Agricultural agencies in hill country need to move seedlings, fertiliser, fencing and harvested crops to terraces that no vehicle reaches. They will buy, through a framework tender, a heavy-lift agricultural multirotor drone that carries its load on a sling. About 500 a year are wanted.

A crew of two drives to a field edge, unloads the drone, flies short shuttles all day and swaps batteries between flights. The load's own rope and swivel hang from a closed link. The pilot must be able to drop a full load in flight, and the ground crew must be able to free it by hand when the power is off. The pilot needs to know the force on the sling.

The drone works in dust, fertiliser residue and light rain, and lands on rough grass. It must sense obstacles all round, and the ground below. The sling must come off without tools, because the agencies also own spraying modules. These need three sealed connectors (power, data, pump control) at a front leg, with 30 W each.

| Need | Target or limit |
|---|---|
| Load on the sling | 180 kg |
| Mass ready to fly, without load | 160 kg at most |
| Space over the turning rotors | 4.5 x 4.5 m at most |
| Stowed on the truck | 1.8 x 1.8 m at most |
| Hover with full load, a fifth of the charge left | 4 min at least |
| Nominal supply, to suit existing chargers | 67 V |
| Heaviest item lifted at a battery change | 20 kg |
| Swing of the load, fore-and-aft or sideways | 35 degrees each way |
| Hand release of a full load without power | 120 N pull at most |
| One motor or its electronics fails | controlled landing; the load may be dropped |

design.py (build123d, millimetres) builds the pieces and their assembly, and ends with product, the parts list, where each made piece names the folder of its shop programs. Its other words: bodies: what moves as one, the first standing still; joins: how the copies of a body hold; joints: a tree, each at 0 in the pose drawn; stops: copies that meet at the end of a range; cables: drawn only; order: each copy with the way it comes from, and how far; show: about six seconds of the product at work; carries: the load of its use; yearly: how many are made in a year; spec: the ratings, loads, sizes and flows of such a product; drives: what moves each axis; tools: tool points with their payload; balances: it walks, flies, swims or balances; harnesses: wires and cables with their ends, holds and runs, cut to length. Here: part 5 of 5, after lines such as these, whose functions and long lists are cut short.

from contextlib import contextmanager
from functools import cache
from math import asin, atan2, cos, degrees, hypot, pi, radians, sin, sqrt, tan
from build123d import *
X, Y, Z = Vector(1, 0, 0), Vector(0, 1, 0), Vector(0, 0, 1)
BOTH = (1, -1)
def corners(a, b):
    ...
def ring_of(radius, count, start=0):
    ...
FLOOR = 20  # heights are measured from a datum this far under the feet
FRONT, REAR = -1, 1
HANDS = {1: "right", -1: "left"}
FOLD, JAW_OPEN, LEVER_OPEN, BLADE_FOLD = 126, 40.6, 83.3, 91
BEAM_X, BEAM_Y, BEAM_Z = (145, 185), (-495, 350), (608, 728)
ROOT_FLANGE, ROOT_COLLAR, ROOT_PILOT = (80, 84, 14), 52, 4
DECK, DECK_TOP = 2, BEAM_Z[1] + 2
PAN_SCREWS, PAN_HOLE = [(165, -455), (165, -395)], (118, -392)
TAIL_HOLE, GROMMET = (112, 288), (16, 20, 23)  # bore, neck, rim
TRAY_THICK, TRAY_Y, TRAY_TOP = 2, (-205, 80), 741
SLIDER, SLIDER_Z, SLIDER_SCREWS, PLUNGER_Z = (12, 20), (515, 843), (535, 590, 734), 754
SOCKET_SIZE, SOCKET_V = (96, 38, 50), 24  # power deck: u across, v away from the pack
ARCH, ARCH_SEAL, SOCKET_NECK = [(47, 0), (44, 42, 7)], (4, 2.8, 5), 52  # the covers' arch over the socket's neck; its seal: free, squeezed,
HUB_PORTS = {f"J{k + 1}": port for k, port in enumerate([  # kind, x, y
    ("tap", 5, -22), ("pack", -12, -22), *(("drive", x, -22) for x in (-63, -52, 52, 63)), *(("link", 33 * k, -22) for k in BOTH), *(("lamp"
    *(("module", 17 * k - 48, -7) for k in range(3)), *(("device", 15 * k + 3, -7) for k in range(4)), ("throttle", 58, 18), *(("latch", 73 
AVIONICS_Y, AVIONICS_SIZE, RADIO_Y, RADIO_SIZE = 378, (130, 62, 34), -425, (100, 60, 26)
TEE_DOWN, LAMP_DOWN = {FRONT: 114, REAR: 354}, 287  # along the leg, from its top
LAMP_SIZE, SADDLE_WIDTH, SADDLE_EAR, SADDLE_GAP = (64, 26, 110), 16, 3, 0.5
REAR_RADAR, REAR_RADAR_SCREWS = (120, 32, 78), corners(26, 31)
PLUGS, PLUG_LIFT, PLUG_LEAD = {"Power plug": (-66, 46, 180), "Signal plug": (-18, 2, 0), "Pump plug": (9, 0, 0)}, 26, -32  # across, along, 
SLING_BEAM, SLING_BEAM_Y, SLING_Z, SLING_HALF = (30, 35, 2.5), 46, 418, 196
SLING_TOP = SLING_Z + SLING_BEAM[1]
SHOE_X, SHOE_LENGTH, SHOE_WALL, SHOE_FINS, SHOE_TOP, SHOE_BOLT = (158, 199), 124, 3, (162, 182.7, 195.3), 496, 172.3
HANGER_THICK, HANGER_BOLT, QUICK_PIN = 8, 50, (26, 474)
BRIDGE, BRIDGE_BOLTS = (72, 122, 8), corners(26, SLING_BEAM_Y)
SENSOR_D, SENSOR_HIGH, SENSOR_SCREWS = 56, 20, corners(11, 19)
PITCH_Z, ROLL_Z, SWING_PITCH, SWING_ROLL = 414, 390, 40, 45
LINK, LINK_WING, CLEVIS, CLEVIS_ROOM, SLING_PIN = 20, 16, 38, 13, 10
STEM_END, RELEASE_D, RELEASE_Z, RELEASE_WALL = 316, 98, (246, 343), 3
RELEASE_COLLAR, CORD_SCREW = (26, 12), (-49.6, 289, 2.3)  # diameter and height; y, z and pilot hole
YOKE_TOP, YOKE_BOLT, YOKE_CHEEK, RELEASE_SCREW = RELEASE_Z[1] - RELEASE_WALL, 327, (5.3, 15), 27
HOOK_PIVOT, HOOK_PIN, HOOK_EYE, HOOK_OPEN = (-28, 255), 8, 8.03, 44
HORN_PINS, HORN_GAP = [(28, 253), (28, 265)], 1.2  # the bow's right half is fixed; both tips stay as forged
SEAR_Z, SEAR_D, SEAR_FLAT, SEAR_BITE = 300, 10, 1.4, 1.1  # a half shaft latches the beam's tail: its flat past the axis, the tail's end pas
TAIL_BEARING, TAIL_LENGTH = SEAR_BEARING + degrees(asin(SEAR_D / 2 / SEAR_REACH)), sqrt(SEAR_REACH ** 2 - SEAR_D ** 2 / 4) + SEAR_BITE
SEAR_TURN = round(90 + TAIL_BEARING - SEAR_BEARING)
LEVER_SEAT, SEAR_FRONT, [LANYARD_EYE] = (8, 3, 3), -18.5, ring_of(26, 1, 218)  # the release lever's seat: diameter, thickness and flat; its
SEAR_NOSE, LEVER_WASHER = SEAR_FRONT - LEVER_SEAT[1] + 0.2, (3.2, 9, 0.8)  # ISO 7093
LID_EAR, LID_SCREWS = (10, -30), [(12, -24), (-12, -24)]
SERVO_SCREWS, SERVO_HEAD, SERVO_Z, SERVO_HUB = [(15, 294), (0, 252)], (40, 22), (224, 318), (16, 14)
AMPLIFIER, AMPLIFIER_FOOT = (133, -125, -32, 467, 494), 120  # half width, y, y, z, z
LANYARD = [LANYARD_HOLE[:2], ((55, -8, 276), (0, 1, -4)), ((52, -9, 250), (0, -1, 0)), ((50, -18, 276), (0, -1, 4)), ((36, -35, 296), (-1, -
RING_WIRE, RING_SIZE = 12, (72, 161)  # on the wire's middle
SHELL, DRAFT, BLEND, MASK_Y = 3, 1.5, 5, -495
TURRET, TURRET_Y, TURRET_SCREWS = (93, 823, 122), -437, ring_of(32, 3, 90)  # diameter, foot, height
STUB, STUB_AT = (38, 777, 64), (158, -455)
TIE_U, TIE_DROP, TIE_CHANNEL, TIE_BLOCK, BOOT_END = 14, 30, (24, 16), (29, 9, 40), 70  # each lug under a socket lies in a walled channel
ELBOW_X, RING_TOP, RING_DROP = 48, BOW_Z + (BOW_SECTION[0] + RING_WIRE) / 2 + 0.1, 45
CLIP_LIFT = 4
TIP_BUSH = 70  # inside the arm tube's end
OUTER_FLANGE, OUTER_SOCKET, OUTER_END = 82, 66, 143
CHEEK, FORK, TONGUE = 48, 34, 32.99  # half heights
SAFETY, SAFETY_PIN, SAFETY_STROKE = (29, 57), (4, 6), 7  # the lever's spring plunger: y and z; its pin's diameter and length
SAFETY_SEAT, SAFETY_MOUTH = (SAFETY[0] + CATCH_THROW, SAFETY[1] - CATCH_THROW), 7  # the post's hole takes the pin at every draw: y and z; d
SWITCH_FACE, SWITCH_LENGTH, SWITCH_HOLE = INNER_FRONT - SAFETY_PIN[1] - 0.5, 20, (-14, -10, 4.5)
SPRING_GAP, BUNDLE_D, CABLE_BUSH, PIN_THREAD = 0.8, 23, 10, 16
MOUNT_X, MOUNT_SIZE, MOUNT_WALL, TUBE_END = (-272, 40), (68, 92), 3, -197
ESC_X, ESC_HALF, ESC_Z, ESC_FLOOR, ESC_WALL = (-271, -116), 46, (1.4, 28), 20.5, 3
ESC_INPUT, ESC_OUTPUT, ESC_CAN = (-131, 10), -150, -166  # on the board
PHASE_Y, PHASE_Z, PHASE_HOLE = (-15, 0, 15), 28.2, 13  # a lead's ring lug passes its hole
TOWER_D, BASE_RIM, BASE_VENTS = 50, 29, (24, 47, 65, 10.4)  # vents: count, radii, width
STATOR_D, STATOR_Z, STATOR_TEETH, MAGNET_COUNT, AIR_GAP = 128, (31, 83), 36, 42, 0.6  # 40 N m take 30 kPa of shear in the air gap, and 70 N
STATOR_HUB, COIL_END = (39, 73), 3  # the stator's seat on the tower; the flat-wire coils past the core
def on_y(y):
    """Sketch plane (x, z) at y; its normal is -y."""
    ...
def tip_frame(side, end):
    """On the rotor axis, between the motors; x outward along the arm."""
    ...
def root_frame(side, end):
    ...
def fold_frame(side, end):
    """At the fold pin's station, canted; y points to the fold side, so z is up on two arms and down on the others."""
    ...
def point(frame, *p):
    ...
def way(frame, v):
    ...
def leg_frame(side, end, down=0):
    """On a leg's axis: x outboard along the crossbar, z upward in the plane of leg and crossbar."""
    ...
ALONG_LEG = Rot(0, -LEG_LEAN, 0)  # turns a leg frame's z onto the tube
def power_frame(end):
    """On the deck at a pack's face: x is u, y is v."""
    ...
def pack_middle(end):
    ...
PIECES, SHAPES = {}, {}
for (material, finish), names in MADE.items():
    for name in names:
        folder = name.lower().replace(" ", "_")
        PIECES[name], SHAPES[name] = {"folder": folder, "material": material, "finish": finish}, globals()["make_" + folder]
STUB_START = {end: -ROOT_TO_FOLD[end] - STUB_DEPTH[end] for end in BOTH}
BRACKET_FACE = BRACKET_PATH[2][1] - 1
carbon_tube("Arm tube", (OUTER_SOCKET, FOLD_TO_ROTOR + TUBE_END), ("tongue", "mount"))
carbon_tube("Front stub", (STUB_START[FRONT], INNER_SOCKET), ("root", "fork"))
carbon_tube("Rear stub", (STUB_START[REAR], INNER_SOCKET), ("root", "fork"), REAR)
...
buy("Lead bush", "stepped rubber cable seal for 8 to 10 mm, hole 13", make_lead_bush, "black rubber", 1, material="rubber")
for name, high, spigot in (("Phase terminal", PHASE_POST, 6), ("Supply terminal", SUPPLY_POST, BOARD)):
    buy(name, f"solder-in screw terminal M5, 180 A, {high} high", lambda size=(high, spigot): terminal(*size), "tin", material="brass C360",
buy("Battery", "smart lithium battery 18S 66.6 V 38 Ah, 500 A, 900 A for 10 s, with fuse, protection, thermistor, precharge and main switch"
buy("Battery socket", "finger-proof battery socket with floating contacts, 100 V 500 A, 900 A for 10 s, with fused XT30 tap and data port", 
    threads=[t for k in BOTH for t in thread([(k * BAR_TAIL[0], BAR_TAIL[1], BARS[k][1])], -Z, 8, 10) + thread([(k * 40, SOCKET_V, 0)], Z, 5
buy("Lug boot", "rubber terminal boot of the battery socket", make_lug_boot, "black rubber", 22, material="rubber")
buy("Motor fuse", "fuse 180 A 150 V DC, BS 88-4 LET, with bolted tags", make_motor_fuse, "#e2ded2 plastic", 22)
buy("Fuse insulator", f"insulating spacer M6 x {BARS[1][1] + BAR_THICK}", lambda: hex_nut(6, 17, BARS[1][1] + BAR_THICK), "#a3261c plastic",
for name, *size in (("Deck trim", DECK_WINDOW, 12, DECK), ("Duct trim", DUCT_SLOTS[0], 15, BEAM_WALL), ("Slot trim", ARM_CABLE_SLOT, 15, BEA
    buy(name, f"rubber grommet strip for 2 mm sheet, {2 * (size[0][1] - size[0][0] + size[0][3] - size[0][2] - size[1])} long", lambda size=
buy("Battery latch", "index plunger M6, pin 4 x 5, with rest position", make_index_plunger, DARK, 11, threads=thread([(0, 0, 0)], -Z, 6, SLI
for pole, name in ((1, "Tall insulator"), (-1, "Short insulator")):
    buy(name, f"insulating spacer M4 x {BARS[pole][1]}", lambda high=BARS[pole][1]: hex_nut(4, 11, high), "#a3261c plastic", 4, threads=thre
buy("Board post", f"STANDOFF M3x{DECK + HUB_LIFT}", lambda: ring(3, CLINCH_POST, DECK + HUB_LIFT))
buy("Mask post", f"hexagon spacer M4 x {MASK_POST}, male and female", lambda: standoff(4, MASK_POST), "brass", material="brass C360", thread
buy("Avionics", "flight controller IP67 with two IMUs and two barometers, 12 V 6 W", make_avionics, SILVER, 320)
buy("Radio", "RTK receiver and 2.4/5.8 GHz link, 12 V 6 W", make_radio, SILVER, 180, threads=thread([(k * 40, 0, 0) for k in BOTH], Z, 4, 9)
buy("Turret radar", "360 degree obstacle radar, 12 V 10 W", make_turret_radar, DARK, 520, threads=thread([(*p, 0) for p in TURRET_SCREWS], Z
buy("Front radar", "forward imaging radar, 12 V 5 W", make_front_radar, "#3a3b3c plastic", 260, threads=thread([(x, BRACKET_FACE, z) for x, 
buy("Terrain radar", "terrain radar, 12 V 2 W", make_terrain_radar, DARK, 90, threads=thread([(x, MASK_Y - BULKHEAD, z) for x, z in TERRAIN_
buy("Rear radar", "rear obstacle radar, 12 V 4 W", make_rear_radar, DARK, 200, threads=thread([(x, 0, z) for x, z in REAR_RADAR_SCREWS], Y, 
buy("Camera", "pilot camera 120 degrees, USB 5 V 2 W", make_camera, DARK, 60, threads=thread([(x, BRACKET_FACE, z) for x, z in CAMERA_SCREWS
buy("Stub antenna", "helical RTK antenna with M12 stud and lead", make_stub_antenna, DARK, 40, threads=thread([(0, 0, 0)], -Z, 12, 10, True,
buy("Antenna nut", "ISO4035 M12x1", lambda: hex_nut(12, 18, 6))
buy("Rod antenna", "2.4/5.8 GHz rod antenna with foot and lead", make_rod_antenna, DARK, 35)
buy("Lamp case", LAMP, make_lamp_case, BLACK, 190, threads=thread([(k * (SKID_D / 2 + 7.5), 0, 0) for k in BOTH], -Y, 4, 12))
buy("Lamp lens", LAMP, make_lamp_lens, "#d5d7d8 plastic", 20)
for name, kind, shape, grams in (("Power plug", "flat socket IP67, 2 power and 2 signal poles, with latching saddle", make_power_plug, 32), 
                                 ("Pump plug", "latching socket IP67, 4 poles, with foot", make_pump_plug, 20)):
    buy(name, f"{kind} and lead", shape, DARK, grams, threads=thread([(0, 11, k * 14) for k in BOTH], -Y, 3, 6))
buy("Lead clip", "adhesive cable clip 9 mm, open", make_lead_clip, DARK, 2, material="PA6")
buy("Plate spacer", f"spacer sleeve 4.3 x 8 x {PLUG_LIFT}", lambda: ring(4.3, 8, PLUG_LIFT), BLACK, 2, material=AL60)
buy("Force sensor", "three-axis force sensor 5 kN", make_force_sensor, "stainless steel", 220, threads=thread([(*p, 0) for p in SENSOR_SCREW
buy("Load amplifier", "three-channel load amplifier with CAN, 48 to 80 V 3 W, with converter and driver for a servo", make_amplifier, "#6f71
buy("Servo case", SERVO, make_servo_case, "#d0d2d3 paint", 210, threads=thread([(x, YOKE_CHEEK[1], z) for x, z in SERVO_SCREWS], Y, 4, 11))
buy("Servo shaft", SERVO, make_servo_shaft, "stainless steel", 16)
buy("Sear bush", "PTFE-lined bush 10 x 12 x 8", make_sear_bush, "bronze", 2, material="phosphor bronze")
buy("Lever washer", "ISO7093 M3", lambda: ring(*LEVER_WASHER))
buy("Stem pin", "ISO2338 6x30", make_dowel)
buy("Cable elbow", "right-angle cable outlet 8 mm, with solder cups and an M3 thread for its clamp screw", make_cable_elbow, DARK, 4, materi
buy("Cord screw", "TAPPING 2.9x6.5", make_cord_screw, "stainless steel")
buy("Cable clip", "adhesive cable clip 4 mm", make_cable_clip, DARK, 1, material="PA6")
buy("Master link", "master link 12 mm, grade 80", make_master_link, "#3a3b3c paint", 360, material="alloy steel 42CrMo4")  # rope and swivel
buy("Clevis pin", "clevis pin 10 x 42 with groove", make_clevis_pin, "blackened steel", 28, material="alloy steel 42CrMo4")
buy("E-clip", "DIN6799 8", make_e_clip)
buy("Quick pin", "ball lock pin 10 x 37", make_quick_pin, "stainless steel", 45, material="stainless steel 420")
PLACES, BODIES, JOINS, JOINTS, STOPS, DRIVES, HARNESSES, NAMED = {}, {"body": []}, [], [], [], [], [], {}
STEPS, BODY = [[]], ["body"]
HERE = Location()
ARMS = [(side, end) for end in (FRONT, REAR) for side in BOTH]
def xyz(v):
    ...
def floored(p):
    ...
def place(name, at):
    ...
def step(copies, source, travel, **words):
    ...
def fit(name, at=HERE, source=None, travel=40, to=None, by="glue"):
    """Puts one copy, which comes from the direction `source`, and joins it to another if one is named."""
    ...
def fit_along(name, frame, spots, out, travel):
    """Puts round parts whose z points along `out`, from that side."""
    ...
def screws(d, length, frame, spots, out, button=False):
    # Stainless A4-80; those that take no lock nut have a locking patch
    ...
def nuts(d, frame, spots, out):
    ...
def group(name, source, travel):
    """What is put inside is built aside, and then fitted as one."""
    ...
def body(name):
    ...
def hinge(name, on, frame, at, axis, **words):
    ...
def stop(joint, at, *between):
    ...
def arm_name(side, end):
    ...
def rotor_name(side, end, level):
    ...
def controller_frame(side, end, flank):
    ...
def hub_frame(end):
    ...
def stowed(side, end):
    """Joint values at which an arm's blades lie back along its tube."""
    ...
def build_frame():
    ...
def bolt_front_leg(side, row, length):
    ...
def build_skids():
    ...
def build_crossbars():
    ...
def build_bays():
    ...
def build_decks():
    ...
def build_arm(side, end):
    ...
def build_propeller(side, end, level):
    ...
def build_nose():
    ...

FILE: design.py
def build_sling():
    with group("sling", -Z, 60):
        _, beam = step([place("Sling beam", Pos(0, end * SLING_BEAM_Y, SLING_Z + SLING_BEAM[1] / 2)) for end in (FRONT, REAR)], None, 0)
        NAMED["beam clips"] = [fit("Cable clip", Plane((k * 100, SLING_BEAM_Y - SLING_BEAM[0] / 2, SLING_Z + 17), x_dir=-Z, z_dir=-Y).location, -Y, 20, beam) for k in BOTH]
        for side in BOTH:
            fit("Sling shoe", Rot(0, 0, 90 - 90 * side), side * X, 50)
        screws(6, 50, HERE, [(*p, SLING_Z - SHOE_WALL) for p in corners(SHOE_BOLT, SLING_BEAM_Y)], -Z, True)
        nuts(6, HERE, [(*p, SLING_TOP + SHOE_WALL + 1) for p in corners(SHOE_BOLT, SLING_BEAM_Y)], Z)
        fit("Sensor bridge", Pos(0, 0, SLING_TOP), Z)
        screws(6, 50, HERE, [(*p, SLING_TOP + BRIDGE[2]) for p in BRIDGE_BOLTS], Z, True)
        nuts(6, HERE, [(*p, SLING_Z) for p in BRIDGE_BOLTS], -Z)
        fit("Force sensor", Pos(0, 0, SLING_TOP), -Z, 50)
        screws(5, 16, HERE, [(*p, SLING_TOP + BRIDGE[2]) for p in SENSOR_SCREWS], Z, True)
        fork = fit("Sling fork", Pos(0, 0, PITCH_Z), -Z)
        screws(5, 14, HERE, [(*p, PITCH_Z + CLEVIS_ROOM) for p in SENSOR_SCREWS], -Z)
        fit("Load amplifier", HERE, Z)
        screws(6, 45, HERE, [(k * AMPLIFIER_FOOT, -SLING_BEAM_Y, SLING_Z) for k in BOTH], -Z, True)
        with body("sling pitch"):
            link = fit("Cross link", Pos(0, 0, PITCH_Z), -Z)
        fit_clevis_pin(Plane((CLEVIS / 2, 0, PITCH_Z), x_dir=Z, z_dir=X).location)
        with body("sling roll"), group("release", -Z, 40):
            stem = fit("Sling stem", Pos(0, 0, ROLL_Z))
            housing = fit("Release housing", HERE, -Z)
            with group("hook drive", -Z, 110):
                yoke = fit("Release yoke")
                cheek, bow = YOKE_CHEEK[1], on_y(0).location
                for k in BOTH:
                    JOINS.append([*fit_along("Sear bush", HERE, [(0, k * (cheek - 1), SEAR_Z)], k * Y, 15), yoke, "press"])
                horn = fit("Hook horn", bow, X, 40)
                JOINS.extend([pin, yoke, "press"] for pin in fit_along("Stem pin", HERE, [(x, -cheek, z) for x, z in HORN_PINS], Y, 35))
                with body("hook"):
                    with group("hook and link", -X, 80):
                        hook = fit("Hook", bow)
                        with body("ring"):
                            fit("Master link", Pos(0, 0, RING_TOP - RING_SIZE[1] / 2), X, 30)
                fit_along("Latch pin", HERE, [(HOOK_PIVOT[0], cheek, HOOK_PIVOT[1])], Y, 45)
                nuts(6, HERE, [(HOOK_PIVOT[0], -cheek, HOOK_PIVOT[1])], -Y)
                latched = Plane((0, 0, SEAR_Z), x_dir=X.rotate(Axis.Y, 90 - TAIL_BEARING), z_dir=Y).location
                with body("sear"):
                    sear = fit("Sear", latched, Y, 40)
                    shaft = place("Servo shaft", latched)
                case = place("Servo case", HERE)
                step([case, shaft], Y, 30)
                screws(4, 40, HERE, [(x, -cheek, z) for x, z in SERVO_SCREWS], -Y, True)
                with body("sear"):
                    fit("Release lever", latched, -Y, 15)
                    fit_along("Lever washer", latched, [(0, 0, SEAR_FRONT - LEVER_SEAT[1])], -Z, 10)
                    screws(3, 6, latched, [(0, 0, SEAR_FRONT - LEVER_SEAT[1] - LEVER_WASHER[2])], -Z, True)
                eye = Vector(point(latched, *LANYARD_EYE, SEAR_FRONT))
                NAMED["lanyard"] = [(eye, -Y), (eye - Y * (LEVER_SEAT[1] + 0.5), -Y), (eye + (5, -LEVER_SEAT[1] - 3.5, -1), (3, 0, -1))]  # through the lever's eye
            fit("Stem pin", Pos(-15, 0, YOKE_BOLT) * Rot(0, 90, 0), X, 80, yoke, "press")
            screws(4, 10, HERE, [(0, k * RELEASE_SCREW, RELEASE_Z[1]) for k in BOTH], Z, True)
            for side in BOTH:
                fit("Cable elbow", Rot(0, 0, 90 - 90 * side) * Pos(ELBOW_X, 0, YOKE_BOLT), side * X, 20, housing)
            screws(3, 6, HERE, [(side * (ELBOW_X + 5), -6, YOKE_BOLT) for side in BOTH], -Y, True)
            fit_along("Cord screw", HERE, [(0, *CORD_SCREW[:2])], -Y, 10)
            fit("Release lid", Pos(0, 0, RELEASE_Z[0] - 2), -Z, 60)
            screws(4, 10, HERE, [(*p, RELEASE_Z[0] - 2) for p in LID_SCREWS], -Z, True)
        with body("sling pitch"):
            fit_clevis_pin(Plane((0, -CLEVIS / 2, ROLL_Z), x_dir=X, z_dir=-Y).location)
    for side, shoe in zip(BOTH, ("Sling shoe-1", "Sling shoe-2")):
        pins = fit_along("Quick pin", HERE, [(side * (SHOE_FINS[2] + 2), k * QUICK_PIN[0], QUICK_PIN[1]) for k in BOTH], side * X, 50)
        JOINS.extend([pin, shoe, "snap"] for pin in pins)
    NAMED["sling"] = pins[0]
    hinge("sling pitch", "body", HERE, (0, 0, PITCH_Z), X, range=[-SWING_PITCH, SWING_PITCH], holds_by="load")
    hinge("sling roll", "sling pitch", HERE, (0, 0, ROLL_Z), Y, range=[-SWING_ROLL, SWING_ROLL], holds_by="load")
    hinge("sear", "sling roll", HERE, (0, 0, SEAR_Z), Y, range=[0, SEAR_TURN])
    hinge("hook", "sling roll", HERE, (HOOK_PIVOT[0], 0, HOOK_PIVOT[1]), Y, range=[0, HOOK_OPEN], after={"sear": SEAR_TURN}, holds_by=[sear, hook])
    hinge("ring", "sling roll", HERE, (0, 0, RING_TOP), -Z, type="slide", range=[0, RING_DROP], after={"sear": SEAR_TURN, "hook": HOOK_OPEN}, loose=True)
    for at in (0, HOOK_OPEN):
        stop("hook", at, hook, horn)
    for k in BOTH:
        stop("sling pitch", k * SWING_PITCH, link, fork)
        stop("sling roll", k * SWING_ROLL, stem, link)
    DRIVES.append({"joint": "sear", "by": [case, shaft], "rated": 3, "peak": 5, "speed": 60, "brake": False})  # the load passes through the sear's axis, and can't turn it


def fit_clevis_pin(frame):
    fit("E-clip", frame * Pos(0, 0, -CLEVIS - 1.12), way(frame, -X), 15, fit("Clevis pin", frame, way(frame, Z), 45), "snap")


def build_aircraft():
    build_frame()
    build_skids()
    build_decks()
    for side in BOTH:
        bolt_front_leg(side, 0, 65)  # its head stands in the belly pan's way
    build_crossbars()
    build_bays()
    for side, end in ARMS:
        build_arm(side, end)
    build_sling()
    build_nose()
    for side, end in ARMS:
        for level in BOTH:
            build_propeller(side, end, level)
    for end in (FRONT, REAR):
        fit("Battery", power_frame(end), Z, 360)
    for side in BOTH:
        fit_along("Battery latch", HERE, [(side * (BEAM_X[0] - TRAY_THICK), pack_middle(end), PLUNGER_Z) for end in BOTH], side * X, 30)


build_aircraft()


# ---------------------------------------------------------------- wiring
# VBAT: two 18S packs in parallel, 67 V, 500 A each, switched and precharged in the pack; its button is the main switch. The heaviest hover takes
#   380 A from each, and 455 A when they are down to 56 V. Each pack's socket feeds the bus bars of its end, a 50 mm2 tie joins both ends, and each
#   speed controller has its own 180 A fuse and AWG4 pair (95 A in that hover, 110 A a phase). All heavy leads end in ring lugs.
# FUSED: 67 V, 5 A, from the sockets' taps to the interface boards, for the two lamps (1.1 A each), the converters, and, each behind a 1 A fuse,
#   the module plugs and the sling.
# +12V: 3.3 A from each interface board, joined through diodes, for flight controller, radio with camera, four radars and the latch switches:
#   2.9 A in all, which either board carries alone. Each device socket has a resettable fuse.
# CAN1 joins flight controller, packs and the eight sensorless speed controllers. Each of these also has a PWM throttle line of its own, in another
#   cable from the flight controller and through an optocoupler, and follows that when CAN1 falls silent. CAN2 joins all the rest.
# The flight controller arms only when the four latch switches see their safety pins home.
# The load amplifier reads the force sensor and the sear's position switch, and drives the sear's servo.

PACK_CORES = [("CAN1H", "white", 0.05), ("CAN1L", "blue", 0.05)]
DEVICE_CORES = [("12V_{ref}", "red", 0.9), ("GND", "black", 0.9), ("CAN2H", "yellow", 0.05), ("CAN2L", "green", 0.05)]
LINK_CORES = [("+12V", "red", 2), *DEVICE_CORES[1:], *PACK_CORES, ("LAMP", "grey", 0.01), ("GND", "brown", 1)]
PACK_CABLE, DEVICE_CABLE, LINK_CABLE = ("2x0.14 twisted pair cable", 3.4, PACK_CORES), ("4x0.14 twisted pair cable", 4, DEVICE_CORES), ("8x0.25 twisted pair cable", 6, LINK_CORES)
DRIVE_CABLE = "4x0.14 screened twisted pair cable", 4.4, [*PACK_CORES, ("PWM_{ref}>THROTTLE", "orange", 0.01), ("GND>THROTTLE_RETURN", "black", 0.01)]
THROTTLE_CABLE = "8x0.14 screened cable", 5.5, [*((f"PWM_J{k + 3}", colour, 0.01) for k, colour in enumerate(("white", "blue", "yellow", "green"))), ("LATCH_J19", "grey", 0.01), ("LATCH_J20", "brown", 0.01), ("12V_J18", "red", 0.5), ("GND", "black", 0.5)]
LATCH_CABLE = "3x0.08 cable", 3, [("12V_LATCH", "brown", 0.02), ("GND", "blue", 0.02), ("LATCH_{ref}", "black", 0.01)]
MODULE_CABLE = "4x0.14 twisted pair cable", 4, [("67V_{ref}", "red", 0.5), ("GND", "black", 0.5), *DEVICE_CORES[2:]]
LAMP_CABLE = "2x0.5 cable", 5, [("FUSED", "red", 1.1), ("LAMP_RETURN", "black", 1.1)]
TAP_CABLE = "2x0.5 cable", 5, [("GND", "black", 3), ("VBAT", "red", 3)]
COAX = "coax RG316", 2.5, None
NARROW_LUG = 25  # mm2: the controllers take narrow-palm tube lugs with an M5 hole
CUT_LENGTHS = {  # free lengths along each harness
    "phase -1": [205],
    "phase 0": [175],
    "phase 1": [150],
    "front arm": [850, 260, 150, 235, 150, 265, 138, 265, 150, 240, 150, 275, 138, 270, 285],
    "rear arm": [970, 180, 150, 185, 150, 210, 138, 185, 150, 185, 150, 220, 138, 215, 410],
    "tie": [590, 170, 134, 134, 170],
    "backbone": [1060],
    "flight controller": [230],
    "rear throttle": [195],
    "front throttle": [1225],
    "front tap": [160],
    "front pack data": [190],
    "rear tap": [155],
    "rear pack data": [180],
    "turret radar": [160],
    "front radar": [185],
    "terrain radar": [265],
    "radio": [270],
    "camera": [485],
    "right RTK antenna": [220],
    "right link antenna": [230],
    "left RTK antenna": [220],
    "left link antenna": [230],
    "module plug 1": [450],
    "module plug 2": [705],
    "module plug 3": [705],
    "right lamp": [495, 142, 68],
    "left lamp": [580, 190, 120, 205, 68],
    "rear radar": [505, 300],
    "sling": [495, 65],
    "force sensor": [155],
    "hook motor": [65, 185],
    "hook switch": [65, 185],
    "servo motor": [90],
    "servo switch": [90],
}


def at_end(copy, by, at, out, frame=HERE, **words):
    return {"on": copy, "by": by, "at": floored(point(frame, *at)), "out": xyz(way(frame, out)), **words}


def hold(at, along, frame=HERE, **words):
    return {"at": floored(point(frame, *at)), "along": xyz(way(frame, along)), **words}


def clipped(copy):
    return hold((0, 0, CLIP_LIFT), X, PLACES["Cable clip"][int(copy.split("-")[1]) - 1], by=copy)


def port(end, number):
    return {"board": NAMED["hub", end], "ref": f"J{number}", "fitted_in_place": True, "keyed": "like ports share one bus"}


def over_port(end, number, high=32):
    return point(hub_frame(end), *HUB_PORTS[f"J{number}"][1:], high)


def cable(kind, start, finish, ref=None):
    name, d, cores = kind
    return {"kind": name, "d": d, "from": start, "to": finish} | ({"cores": [[net.format(ref=ref), str(k + 1), str(k + 1), *rest] for k, (net, *rest) in enumerate(cores)]} if cores else {})

def harness(name, after, ends, holds, runs, like=None, cover=None, **words):
    """Runs name ends, holds and points in turn; their free lengths come from CUT_LENGTHS, under this name or that of a like harness. A cover is on the first run."""
    lengths, laid = iter(CUT_LENGTHS.get(like or name, [])), []
    for run in runs:
        laid.append([item for stage in run[:-1] for item in ([stage, next(lengths, 0)] if isinstance(stage, str) else [floored(stage)])] + [run[-1]])
    if cover:
        laid[0] = {"via": laid[0], "cover": cover}
    HARNESSES.append({"name": name, "after": after, "ends": ends, "holds": holds, "runs": laid, **words})


def single(name, after, kind, start, route, finish, like=None, cover=None):
    """One cable, or one wire given as (net, size, amps), from end to end."""
    holds = {f"hold {k + 1}": stage for k, stage in enumerate(route) if isinstance(stage, dict)}
    run = ["a", *(f"hold {k + 1}" if isinstance(stage, dict) else stage for k, stage in enumerate(route)), "b"]
    words = {"wires": [[kind[0], "a.1", "b.1", *kind[1:]]]} if isinstance(kind[1], str) else {"cables": [cable(kind, "a", "b", start.get("ref"))]}
    harness(name, after, {"a": start, "b": finish}, holds, [run], like, cover, **words)


def wire_arm(side, end):
    name, tip, fold, power = arm_name(side, end), tip_frame(side, end), fold_frame(side, end), power_frame(end)
    here = lambda *points: [(side * x, y, z) for x, y, z in points]
    holds = {"root": hold((STUB_START[end] + CABLE_BUSH / 2, 0, 0), X, fold, by=NAMED["root bush", side, end]),
             "tip": hold((TUBE_END - TIP_BUSH + CABLE_BUSH / 2, 0, 0), X, tip, by=NAMED["tip bush", side, end])}
    ends, runs, wires, cables = {}, [["root", point(fold, -60, 0, 0), point(fold, 0, -8, 0), point(fold, OUTER_FLANGE, 0, 0), "tip"]], [], []
    for k, level in enumerate(BOTH):
        flank = side * end * level
        board, frame = NAMED["controller", side, end, flank], controller_frame(side, end, flank)
        for (pole, net, colour), (screw, top) in zip(((1, "VBAT", "red"), (-1, "GND", "black")), NAMED["Supply", side, end, flank]):
            stud, post, (bolt, lug) = f"{net} stud {k + 1}", f"{net} post {k + 1}", NAMED["studs", end, pole][corners(1, 1).index((side * end, level))]
            at = point(power, *lug)
            ends[stud] = at_end(bolt, "ring M6", at, side * X, row=[0, 0, 1], fitted_in_place=True)
            ends[post] = at_end(screw, "ring M5", top, -X, frame, row=xyz(way(frame, -Z)), mm2=NARROW_LUG, fitted_in_place=True)
            down = [(abs(at.X) + 42, at.Y - 6, at.Z - 8), (108, at.Y * 0.5 - 205, 705), (135, at.Y * 0.2 - 340, 668)] if end == FRONT else [(105, at.Y * 0.7 + 66, at.Z + 2), (170, at.Y * 0.3 + 159, 745 + 4 * pole)]
            runs += [[stud, *here(*down), "root"], ["tip", point(frame, TUBE_END, -pole * 7, -32), point(frame, -168, top.Y, -12), post]]
            wires.append([net, stud + ".1", post + ".1", f"AWG4 {colour} silicone", 95])
        hub, plug, number = f"hub {k + 1}", f"CAN {k + 1}", 6 - k if side * end > 0 else 3 + k
        ends[hub], ends[plug] = port(end, number), {"board": board, "ref": "J6", "fitted_in_place": True}
        down = [(85, -420 + 5 * k, 772), (112, -412 + 5 * k, 725), (140, -412, 675)] if end == FRONT else [(90, 275 - 5 * k, 775), (140, 240, 760), (175, 238, 750)]
        runs += [[hub, over_port(end, number), *here(*down), "root"], ["tip", point(frame, TUBE_END, 0, -25), point(frame, ESC_CAN - 6, 0, -10), plug]]
        cables.append(cable(DRIVE_CABLE, hub, plug, f"J{number}"))
        for net, y, (screw, top) in zip("UVW", PHASE_Y, NAMED["Phase", side, end, flank]):
            rank = flank * level * y / PHASE_Y[2]
            x, across = ring_of(sum(BASE_VENTS[1:3]) / 2, 1, flank * (120 + 15 * rank))[0]
            coil = at_end(NAMED["stator", side, end, level], "lead", (x, across, level * (MOUNT_SIZE[1] / 2 + STATOR_Z[0] - COIL_END)), -level * Z, tip)
            single(f"{name} {'upper' if level > 0 else 'lower'} phase {net}", NAMED["closed", side, end], (net, "AWG4 black silicone", 110), at_end(screw, "ring M5", top, X, frame, row=xyz(way(frame, Z)), mm2=NARROW_LUG),
                   [point(frame, ESC_X[1] + 8, -y, PHASE_Z), point(frame, x - 32, -y, PHASE_Z - 12), point(tip, x, across, level * 56)], coil, f"phase {rank:.0f}".replace("-0", "0"))
    up, number, (x, y, _) = -side * end, 19 if side * end > 0 else 20, SWITCH_HOLE
    ends["switch"], ends["switch port"] = at_end(NAMED["latch switch", side, end], "lead", (SWITCH_FACE - SWITCH_LENGTH, SAFETY_SEAT[0], up * SAFETY_SEAT[1]), -X, fold), port(end, number)
    down = [(95, -430, 772), (120, -416, 725), (140, -416, 675)] if end == FRONT else [(100, 280, 778), (145, 246, 760), (175, 242, 750)]
    runs += [["switch port", over_port(end, number), *here(*down), "root"], ["root", *(point(fold, a, b, up * c) for a, b, c in ((-60, -6, 18), (x, y, FORK), (x, y, CHEEK - 2), (x + 2, 12, 60))), "switch"]]
    cables.append(cable(LATCH_CABLE, "switch port", "switch", f"J{number}"))
    harness(f"{name} arm", NAMED["latched", side, end], ends, holds, runs, f"{name.split()[0]} arm", "braid", wires=wires, cables=cables)


def wire_frame():
    decks, duct = NAMED["decks"], sum(BEAM_X) / 2
    lugs, forks, runs = {}, {}, [["front", *((duct, y, 686) for y in (-260, -130, 0, 130)), "rear"]]
    for end, where in ((FRONT, "front"), (REAR, "rear")):
        for screw, pole, net in zip(NAMED["tie", end], BOTH, ("VBAT", "GND")):
            at = point(power_frame(end), pole * TIE_U, SOCKET_V, -TIE_DROP)
            lugs[f"{where} {net}"] = at_end(screw, "ring M8", at, end * Y, row=[0, 0, -1])
            runs.append([f"{where} {net}", (at.X + 35, at.Y + end * (76 - at.X / 2), 692), where])
        forks[where] = hold((110, at.Y + end * 74, 686), Vector(1, -0.4 * end, 0).normalized())
    harness("tie", decks, lugs, forks, runs, cover="braid", wires=[[net, f"front {net}.1", f"rear {net}.1", f"50 mm2 {colour} silicone", 150] for net, colour in (("VBAT", "red"), ("GND", "black"))])
    single("backbone", decks, LINK_CABLE, port(FRONT, 7), [over_port(FRONT, 7, 40), (-70, -400, 790), (-118, -375, 760), (-135, -335, 700), *((-duct, y, 686) for y in (-270, -130, 0, 140)), (-140, 200, 686),
           (-115, 265, 690), (-TAIL_HOLE[0], TAIL_HOLE[1] - 3, DECK_TOP), (-75, 287, 790), over_port(REAR, 8)], port(REAR, 8))
    socket = lambda side, y: at_end("Avionics-1", "M12 8", (side * AVIONICS_SIZE[0] / 2, AVIONICS_Y + y, DECK_TOP + 17), side * X, keyed="by the cable's length")
    single("flight controller", decks, LINK_CABLE, port(REAR, 7), [over_port(REAR, 7), (60, 305, 795), (125, 335, 768), (135, 365, 750)], socket(1, 10))
    single("rear throttle", decks, THROTTLE_CABLE, port(REAR, 18), [over_port(REAR, 18, 40), (95, 330, 792), (138, 342, 768)], socket(1, -12))
    single("front throttle", decks, THROTTLE_CABLE, port(FRONT, 18), [over_port(FRONT, 18, 36), (-72, -430, 800), (-106, -372, 760), (-122, -335, 692), *((-duct, y, 676) for y in (-270, -130, 0, 140)), (-140, 200, 676),
           (-121, 268, 682), (-TAIL_HOLE[0] - 4, TAIL_HOLE[1] + 1, DECK_TOP), (-118, 312, 775), (-134, 348, 765)], socket(-1, -12))
    for end, where in ((FRONT, "front"), (REAR, "rear")):
        power = power_frame(end)
        for number, what, kind, plug, u in ((1, "tap", TAP_CABLE, "XT30", 24), (2, "pack data", PACK_CABLE, "JST GH 3", 36)):
            single(f"{where} {what}", decks, kind, at_end(NAMED["battery socket", end], plug, (u, SOCKET_NECK, 12), Y, power), [point(power, u - 2, 100, 18), point(power, u - 12, 135, 34), point(power, u - 24, 165, 50)], port(end, number))


def wire_nose():
    sensors, radio, floor = NAMED["sensors"], Pos(0, RADIO_Y, BEAM_Z[0] + 12), (*PAN_HOLE, BEAM_Z[0])
    single("turret radar", sensors, DEVICE_CABLE, port(FRONT, 14), [(-5, -440, 770), (-25, -415, 790), (0, -400, 795), (10, -425, 800)], at_end("Turret radar-1", "JST GH 4", (0, TURRET_Y, TURRET[1]), -Z))
    single("front radar", sensors, DEVICE_CABLE, port(FRONT, 15), [(-15, -465, 770), (-15, MASK_Y, 758), (-8, -530, 715)], at_end("Front radar-1", "JST GH 4", (0, BRACKET_FACE, 680), Y))
    single("terrain radar", sensors, DEVICE_CABLE, port(FRONT, 16), [(-30, -465, 770), (-30, MASK_Y, 758), (-28, -516, 700)], at_end("Terrain radar-1", "JST GH 4", (-20, -515, 566), Z))
    single("radio", sensors, DEVICE_CABLE, port(FRONT, 17), [(-48, -440, 778), (-66, -412, 765), (-66, -405, 710), (-45, -365, 645)], at_end("Radio-1", "JST GH 4", (-20, RADIO_SIZE[1] / 2, 0), Y, radio))
    single("camera", sensors, ("USB cable", 3.2, None), at_end("Camera-1", "JST GH 4", (0, BRACKET_FACE, 582), Y),
           [(15, -535, 610), (40, -520, 725), (65, MASK_Y, 758), (82, -450, 758), (68, -408, 710), (45, -365, 645)], at_end("Radio-1", "JST GH 4", (20, RADIO_SIZE[1] / 2, 0), Y, radio, keyed="by the cable's length"))
    for side, hand, stub in ((1, "right", "Stub antenna-1"), (-1, "left", "Stub antenna-2")):
        here = lambda *points: [(side * x, y, z) for x, y, z in points]
        socket = lambda y: at_end("Radio-1", "SMA", (side * RADIO_SIZE[0] / 2, y, 0), side * X, radio, keyed="reverse polarity on the link's sockets")
        single(f"{hand} RTK antenna", sensors, COAX, socket(-15), here((100, -440, 640), (132, -418, 715), (138, -425, 742)), at_end(stub, "U.FL", (side * STUB_AT[0], STUB_AT[1], STUB[1] - 10), -Z, exit=[-side, 0, 0]))
        single(f"{hand} link antenna", sensors, COAX, socket(15), here((98, -402, 630), (floor[0], floor[1] - 5, floor[2]), (150, -405, 588), (200, -437, 603)), at_end(NAMED["rod", side], "lead", (0, 0, -ROOT_FLANGE[1] / 2 - 1.5), -X, root_frame(side, FRONT)))
    leg = leg_frame(1, FRONT) * ALONG_LEG
    on_leg = lambda *points: [point(leg, *p) for p in points]

    def down_and_out(number, k):
        x, y = ring_of(4.6, 6, -30)[k]
        return [over_port(FRONT, number, 38), (70, -425 + 4 * k, 795), (120 + x, -392 + 2 * y, 750), (floor[0] + x, floor[1] + y, 640), (floor[0] + x, floor[1] + y, 598), (150, -345 + 6 * k, 578)]

    for k, kind in enumerate(PLUGS):
        [at] = PLACES[kind]
        loop = on_leg((26 + 3 * k, -28 + 5 * k, 0), (22 + 5 * k, -15, -70), (22 + 5 * k, -14, -150), (19 * k - 14, -28, -192 + 4 * k)) if k else [point(at, 0, 0, -65)]
        single(f"module plug {k + 1}", sensors, MODULE_CABLE, port(FRONT, 11 + k), down_and_out(11 + k, k) + loop, at_end(f"{kind}-1", "lead", (0, 0, PLUG_LEAD), -Z, at))
    bar = leg_frame(1, FRONT, TEE_DOWN[FRONT]).position
    for k, (side, hand) in enumerate(((1, "right"), (-1, "left"))):
        own = leg_frame(side, FRONT) * ALONG_LEG
        route = down_and_out(10 - k, 3 + k) + [hold((-15.5 + 2.5 * side, 23.3 + 1.7 * side, -52), -Z, leg, tie=NAMED["socket", 1, FRONT])]
        if side < 0:
            route += [(170, bar.Y + 24, bar.Z + 4), *NAMED["bar bands"], (-160, bar.Y + 24, bar.Z)]
        route += [point(own, -22, side * 24, -135), hold((-18.5, side * 8, -184), -Z, own, tie=NAMED["skid", side])]
        single(f"{hand} lamp", sensors, LAMP_CABLE, port(FRONT, 10 - k), route, at_end(f"Lamp case-{k + 1}", "lead", (-22, -side * 27, LAMP_SIZE[2] / 2 - LAMP_DOWN), Z, own))


def wire_tail_and_sling():
    radar = PLACES["Rear radar"][0]
    through = lambda side: [(side * 78, 300, 785), (side * TAIL_HOLE[0], TAIL_HOLE[1] + 3, 745), (side * TAIL_HOLE[0], TAIL_HOLE[1], 700)]
    single("rear radar", "@rear radar", DEVICE_CABLE, port(REAR, 17), [*through(1), (165, 305, 585), NAMED["leg band"], (240, 368, 320), (170, 392, 246)],
           at_end("Rear radar-1", "M8 4", (REAR_RADAR[0] / 2, 14, -6), X, radar))
    socket = lambda x, pins, size=8: at_end("Load amplifier-1", f"M{size} {pins}", (x, AMPLIFIER[2], 480), Y, keyed="by the cable's length")
    single("sling", NAMED["sling"], MODULE_CABLE, port(REAR, 11), [*through(-1), (-120, 190, 540), clipped(NAMED["tray clip"])], socket(-115, 4, 12))
    bridges = [(f"BRIDGE {k + 1}", colour, 0.03) for k, (_, colour, _) in enumerate(LINK_CORES)]
    single("force sensor", NAMED["sling"], ("8x0.08 screened cable", 4, bridges), at_end("Force sensor-1", "lead", (SENSOR_D / 2, 0, SLING_TOP - SENSOR_HIGH / 2), X), [(62, 8, 450), (62, 40, 472), (35, 35, 480)], socket(25, 8))
    for k, (side, what, amps) in enumerate(((1, "motor", 1), (-1, "switch", 0.02))):
        kind, elbow = ("2x0.25 robot cable", 4, [(f"{what.upper()} {pole}", colour, amps) for pole, colour in (("A", "red"), ("B", "black"))]), f"Cable elbow-{k + 1}"
        clip = clipped(NAMED["beam clips"][k])
        single(f"hook {what}", NAMED["sling"], kind, socket(side * 85, 3), [clip, (side * 110, 20, 375), (side * 70, 5, 372)], at_end(elbow, "mould", (side * (ELBOW_X + 6), 0, YOKE_BOLT + 10), Z))
        ends = {"a": at_end(elbow, "solder", (side * (ELBOW_X - 4), 0, YOKE_BOLT), -side * X, row=[0, 1, 0], pitch=2.5),
                "b": at_end("Servo case-1", "lead", (side * SERVO_HEAD[0] / 2, YOKE_CHEEK[1] + 5, 300), side * X)}
        harness(f"servo {what}", "Servo case-1", ends, {}, [["a", (side * 30, -8, 322), (side * 33, -12, 305), (side * 37, 10, 298), "b"]], wires=[[net, f"a.{j + 1}", f"b.{j + 1}", f"AWG24 {colour}", amps] for j, (net, colour, _) in enumerate(kind[2])])


for arm in ARMS:
    wire_arm(*arm)
wire_frame()
wire_nose()
wire_tail_and_sling()


def copies(name):
    shape = SHAPES[name]()
    return [Pos(0, 0, -FLOOR) * at * shape for at in PLACES[name]]


if __name__ == "__main__":
    assembly = Compound(children=[
        *copies("Cross beam"),  # Cross beam
        *copies("Side beam right"),  # Side beam right
        *copies("Front block right"),  # Front block right
        *copies("Rear block right"),  # Rear block right
        *copies("Cap screw M10x75"),  # Cap screw M10x75
        *copies("Cap screw M10x65"),  # Cap screw M10x65
        *copies("Cap screw M10x80"),  # Cap screw M10x80
        *copies("Cap screw M10x70"),  # Cap screw M10x70
        *copies("Pin washer"),  # Pin washer
        *copies("Lock nut M10"),  # Lock nut M10
        *copies("Slot trim"),  # Slot trim
        *copies("Duct trim"),  # Duct trim
        *copies("Side beam left"),  # Side beam left
        *copies("Front block left"),  # Front block left
        *copies("Rear block left"),  # Rear block left
        *copies("Front deck"),  # Front deck
        *copies("Board post"),  # Board post
        *copies("Hood gasket"),  # Hood gasket
        *copies("Battery socket"),  # Battery socket
        *copies("Arch seal"),  # Arch seal
        *copies("Button screw M5x12"),  # Button screw M5x12
        *copies("Cap screw M8x12"),  # Cap screw M8x12
        *copies("Short insulator"),  # Short insulator
        *copies("Button screw M4x6"),  # Button screw M4x6
        *copies("Minus bar"),  # Minus bar
        *copies("Clinch nut M6"),  # Clinch nut M6
        *copies("Button screw M4x10"),  # Button screw M4x10
        *copies("Cap screw M8x14"),  # Cap screw M8x14
        *copies("Cap screw M6x12"),  # Cap screw M6x12
        *copies("Tall insulator"),  # Tall insulator
        *copies("Plus bar"),  # Plus bar
        *copies("Fuse insulator"),  # Fuse insulator
        *copies("Button screw M6x12"),  # Button screw M6x12
        *copies("Motor fuse"),  # Motor fuse
        *copies("Cap screw M6x10"),  # Cap screw M6x10
        *copies("Interface board"),  # Interface board
        *copies("Button screw M3x6"),  # Button screw M3x6
        *copies("Deck trim"),  # Deck trim
        *copies("Rear deck"),  # Rear deck
        *copies("Clinch nut M4"),  # Clinch nut M4
        *copies("Tail gasket"),  # Tail gasket
        *copies("Grommet"),  # Grommet
        *copies("Avionics"),  # Avionics
        *copies("Button screw M4x8"),  # Button screw M4x8
        *copies("Lug boot"),  # Lug boot
        *copies("Belly pan"),  # Belly pan
        *copies("Radio"),  # Radio
        *copies("Skid right"),  # Skid right
        *copies("Rear leg socket"),  # Rear leg socket
        *copies("Button screw M6x60"),  # Button screw M6x60
        *copies("Lock nut M6"),  # Lock nut M6
        *copies("Leg socket"),  # Leg socket
        *copies("Button screw M8x65"),  # Button screw M8x65
        *copies("Lock nut M8"),  # Lock nut M8
        *copies("Cap screw M8x28"),  # Cap screw M8x28
        *copies("Button screw M8x60"),  # Button screw M8x60
        *copies("Cap screw M8x22"),  # Cap screw M8x22
        *copies("Skid left"),  # Skid left
        *copies("Tee half a"),  # Tee half a
        *copies("Tee half b"),  # Tee half b
        *copies("Front crossbar"),  # Front crossbar
        *copies("Cap screw M4x12"),  # Cap screw M4x12
        *copies("Plate spacer"),  # Plate spacer
        *copies("Plug plate"),  # Plug plate
        *copies("Lead clip"),  # Lead clip
        *copies("Power plug"),  # Power plug
        *copies("Signal plug"),  # Signal plug
        *copies("Pump plug"),  # Pump plug
        *copies("Cap screw M4x40"),  # Cap screw M4x40
        *copies("Lock nut M4"),  # Lock nut M4
        *copies("Bar band"),  # Bar band
        *copies("Button screw M4x12"),  # Button screw M4x12
        *copies("Rear crossbar"),  # Rear crossbar
        *copies("Leg band"),  # Leg band
        *copies("Green collar"),  # Green collar
        *copies("Collar seat"),  # Collar seat
        *copies("Radar plate"),  # Radar plate
        *copies("Rear radar"),  # Rear radar
        *copies("Lamp case"),  # Lamp case
        *copies("Lamp lens"),  # Lamp lens
        *copies("Lamp saddle"),  # Lamp saddle
        *copies("Cap screw M4x30"),  # Cap screw M4x30
        *copies("Battery tray"),  # Battery tray
        *copies("Cable clip"),  # Cable clip
        *copies("Battery slider"),  # Battery slider
        *copies("Hanger"),  # Hanger
        *copies("Button screw M8x55"),  # Button screw M8x55
        *copies("Front stub right"),  # Front stub right
        *copies("Cable bush"),  # Cable bush
        *copies("Arm root"),  # Arm root
        *copies("Blind rivet"),  # Blind rivet
        *copies("Cap screw M8x25"),  # Cap screw M8x25
        *copies("Inner joint"),  # Inner joint
        *copies("Latch switch"),  # Latch switch
        *copies("Outer joint"),  # Outer joint
        *copies("Fold bush"),  # Fold bush
        *copies("Arm tube right"),  # Arm tube right
        *copies("Motor mount"),  # Motor mount
        *copies("Tube plug"),  # Tube plug
        *copies("Motor base"),  # Motor base
        *copies("Bearing outer"),  # Bearing outer
        *copies("Bearing inner"),  # Bearing inner
        *copies("Bearing spacer"),  # Bearing spacer
        *copies("Stator"),  # Stator
        *copies("Bell cap"),  # Bell cap
        *copies("Motor shaft"),  # Motor shaft
        *copies("Flux ring"),  # Flux ring
        *copies("Magnet ring"),  # Magnet ring
        *copies("Shim"),  # Shim
        *copies("Circlip"),  # Circlip
        *copies("Bearing cover"),  # Bearing cover
        *copies("Button screw M8x20"),  # Button screw M8x20
        *copies("Fold spring"),  # Fold spring
        *copies("Fold pin"),  # Fold pin
        *copies("Button screw M8x16"),  # Button screw M8x16
        *copies("Clamp jaw"),  # Clamp jaw
        *copies("Jaw plate"),  # Jaw plate
        *copies("Disc spring"),  # Disc spring
        *copies("Latch pin"),  # Latch pin
        *copies("Catch sleeve"),  # Catch sleeve
        *copies("Cap screw M6x40"),  # Cap screw M6x40
        *copies("Latch lever"),  # Latch lever
        *copies("Button screw M6x40"),  # Button screw M6x40
        *copies("Safety body"),  # Safety body
        *copies("Safety pin"),  # Safety pin
        *copies("Window gasket"),  # Window gasket
        *copies("Controller back"),  # Controller back
        *copies("Controller gasket"),  # Controller gasket
        *copies("Controller case"),  # Controller case
        *copies("Lead bush"),  # Lead bush
        *copies("Gland plate"),  # Gland plate
        *copies("Thermal pad"),  # Thermal pad
        *copies("Controller board"),  # Controller board
        *copies("Phase terminal"),  # Phase terminal
        *copies("Button screw M5x8"),  # Button screw M5x8
        *copies("Supply terminal"),  # Supply terminal
        *copies("Clamp strip"),  # Clamp strip
        *copies("Button screw M4x40"),  # Button screw M4x40
        *copies("Button screw M4x16"),  # Button screw M4x16
        *copies("Terminal gasket"),  # Terminal gasket
        *copies("Terminal cover"),  # Terminal cover
        *copies("Front stub left"),  # Front stub left
        *copies("Arm tube left"),  # Arm tube left
        *copies("Rear stub right"),  # Rear stub right
        *copies("Rear arm root"),  # Rear arm root
        *copies("Cap screw M8x30"),  # Cap screw M8x30
        *copies("Arm clip"),  # Arm clip
        *copies("Clip sleeve"),  # Clip sleeve
        *copies("Clip washer"),  # Clip washer
        *copies("Button screw M8x25"),  # Button screw M8x25
        *copies("Rear stub left"),  # Rear stub left
        *copies("Sling beam"),  # Sling beam
        *copies("Sling shoe"),  # Sling shoe
        *copies("Button screw M6x50"),  # Button screw M6x50
        *copies("Sensor bridge"),  # Sensor bridge
        *copies("Force sensor"),  # Force sensor
        *copies("Button screw M5x16"),  # Button screw M5x16
        *copies("Sling fork"),  # Sling fork
        *copies("Cap screw M5x14"),  # Cap screw M5x14
        *copies("Load amplifier"),  # Load amplifier
        *copies("Button screw M6x45"),  # Button screw M6x45
        *copies("Cross link"),  # Cross link
        *copies("Clevis pin"),  # Clevis pin
        *copies("E-clip"),  # E-clip
        *copies("Sling stem"),  # Sling stem
        *copies("Release housing"),  # Release housing
        *copies("Release yoke"),  # Release yoke
        *copies("Sear bush"),  # Sear bush
        *copies("Hook horn"),  # Hook horn
        *copies("Stem pin"),  # Stem pin
        *copies("Hook"),  # Hook
        *copies("Master link"),  # Master link
        *copies("Sear"),  # Sear
        *copies("Servo shaft"),  # Servo shaft
        *copies("Servo case"),  # Servo case
        *copies("Release lever"),  # Release lever
        *copies("Lever washer"),  # Lever washer
        *copies("Cable elbow"),  # Cable elbow
        *copies("Cord screw"),  # Cord screw
        *copies("Release lid"),  # Release lid
        *copies("Quick pin"),  # Quick pin
        *copies("Rod antenna"),  # Rod antenna
        *copies("Nose bulkhead"),  # Nose bulkhead
        *copies("Terrain radar"),  # Terrain radar
        *copies("Mask post"),  # Mask post
        *copies("Sensor bracket"),  # Sensor bracket
        *copies("Front radar"),  # Front radar
        *copies("Camera"),  # Camera
        *copies("Button screw M3x8"),  # Button screw M3x8
        *copies("Nose hood"),  # Nose hood
        *copies("Turret radar"),  # Turret radar
        *copies("Stub antenna"),  # Stub antenna
        *copies("Antenna nut"),  # Antenna nut
        *copies("Tail cover"),  # Tail cover
        *copies("Cap screw M4x10"),  # Cap screw M4x10
        *copies("Nose mask"),  # Nose mask
        *copies("Chin pane"),  # Chin pane
        *copies("Port pane"),  # Port pane
        *copies("Blade hub"),  # Blade hub
        *copies("Blade sleeve"),  # Blade sleeve
        *copies("Blade spacer"),  # Blade spacer
        *copies("Blade cw"),  # Blade cw
        *copies("Blade spring"),  # Blade spring
        *copies("Blade clamp"),  # Blade clamp
        *copies("Button screw M8x40"),  # Button screw M8x40
        *copies("Cap screw M6x45"),  # Cap screw M6x45
        *copies("Blade ccw"),  # Blade ccw
        *copies("Battery"),  # Battery
        *copies("Battery latch"),  # Battery latch
    ])


def spinning(turns):
    return {rotor_name(side, end, level): side * end * level * 360 * turns for side, end in ARMS for level in BOTH}


def on_arms(part, value):
    return {f"{arm_name(side, end)} {part}": value for side, end in ARMS}


PARKED = {joint: value + spinning(7).get(joint, 0) for arm in ARMS for joint, value in stowed(*arm).items()}
product = {
    "name": "Heavy-lift agricultural multirotor with sling module",
    "yearly": 500,
    "pieces": {name: PIECES[name] for name in PLACES},
    "bodies": BODIES,
    "joins": JOINS,
    "joints": sorted(JOINTS, key=lambda joint: joint["on"] != "body"),
    "stops": STOPS,
    "drives": DRIVES,
    "harnesses": HARNESSES,
    "cables": [{"d": 2.5, "finish": "black rubber", "through": [[on, floored(at), xyz(Vector(along).normalized())] for on, run in (("sear", NAMED["lanyard"]), ("sling roll", LANYARD)) for at, along in run]}],
    "order": STEPS[0],
    "balances": True,
    "tools": [{"on": "Master link-1", "at": floored((0, 0, RING_TOP - RING_SIZE[1])), "payload_kg": 180}],
    "carries": [{"on": ["Master link-1"], "newtons": 1770}],
    "spec": {"grams": 118000, "volts": 67},
    "show": [
        {"move": spinning(1), "seconds": 1, "steady": True},
        {"move": spinning(2.5) | {"sling roll": 28, "sling pitch": -15}, "seconds": 1, "steady": True},
        {"move": spinning(4) | {"sling roll": -24, "sling pitch": 22}, "seconds": 1, "steady": True},
        {"move": spinning(6) | {"sling roll": 0, "sling pitch": 0, "sear": SEAR_TURN}, "seconds": 1.6, "steady": True},
        {"move": spinning(6.4) | {"hook": HOOK_OPEN}, "seconds": 0.3, "steady": True},
        {"move": spinning(6.7) | {"ring": RING_DROP}, "seconds": 0.2, "steady": True},
        {"move": PARKED | on_arms("safety pin", SAFETY_STROKE), "seconds": 1.2},
        {"move": on_arms("lever", LEVER_OPEN), "seconds": 0.4},
        {"move": on_arms("jaw", JAW_OPEN), "seconds": 0.4},
        {"move": {f"front {hand} arm": FOLD for hand in HANDS.values()}, "seconds": 1.2},
        {"move": {f"rear {hand} arm": FOLD - 3 for hand in HANDS.values()}, "seconds": 1.2},
    ],
}
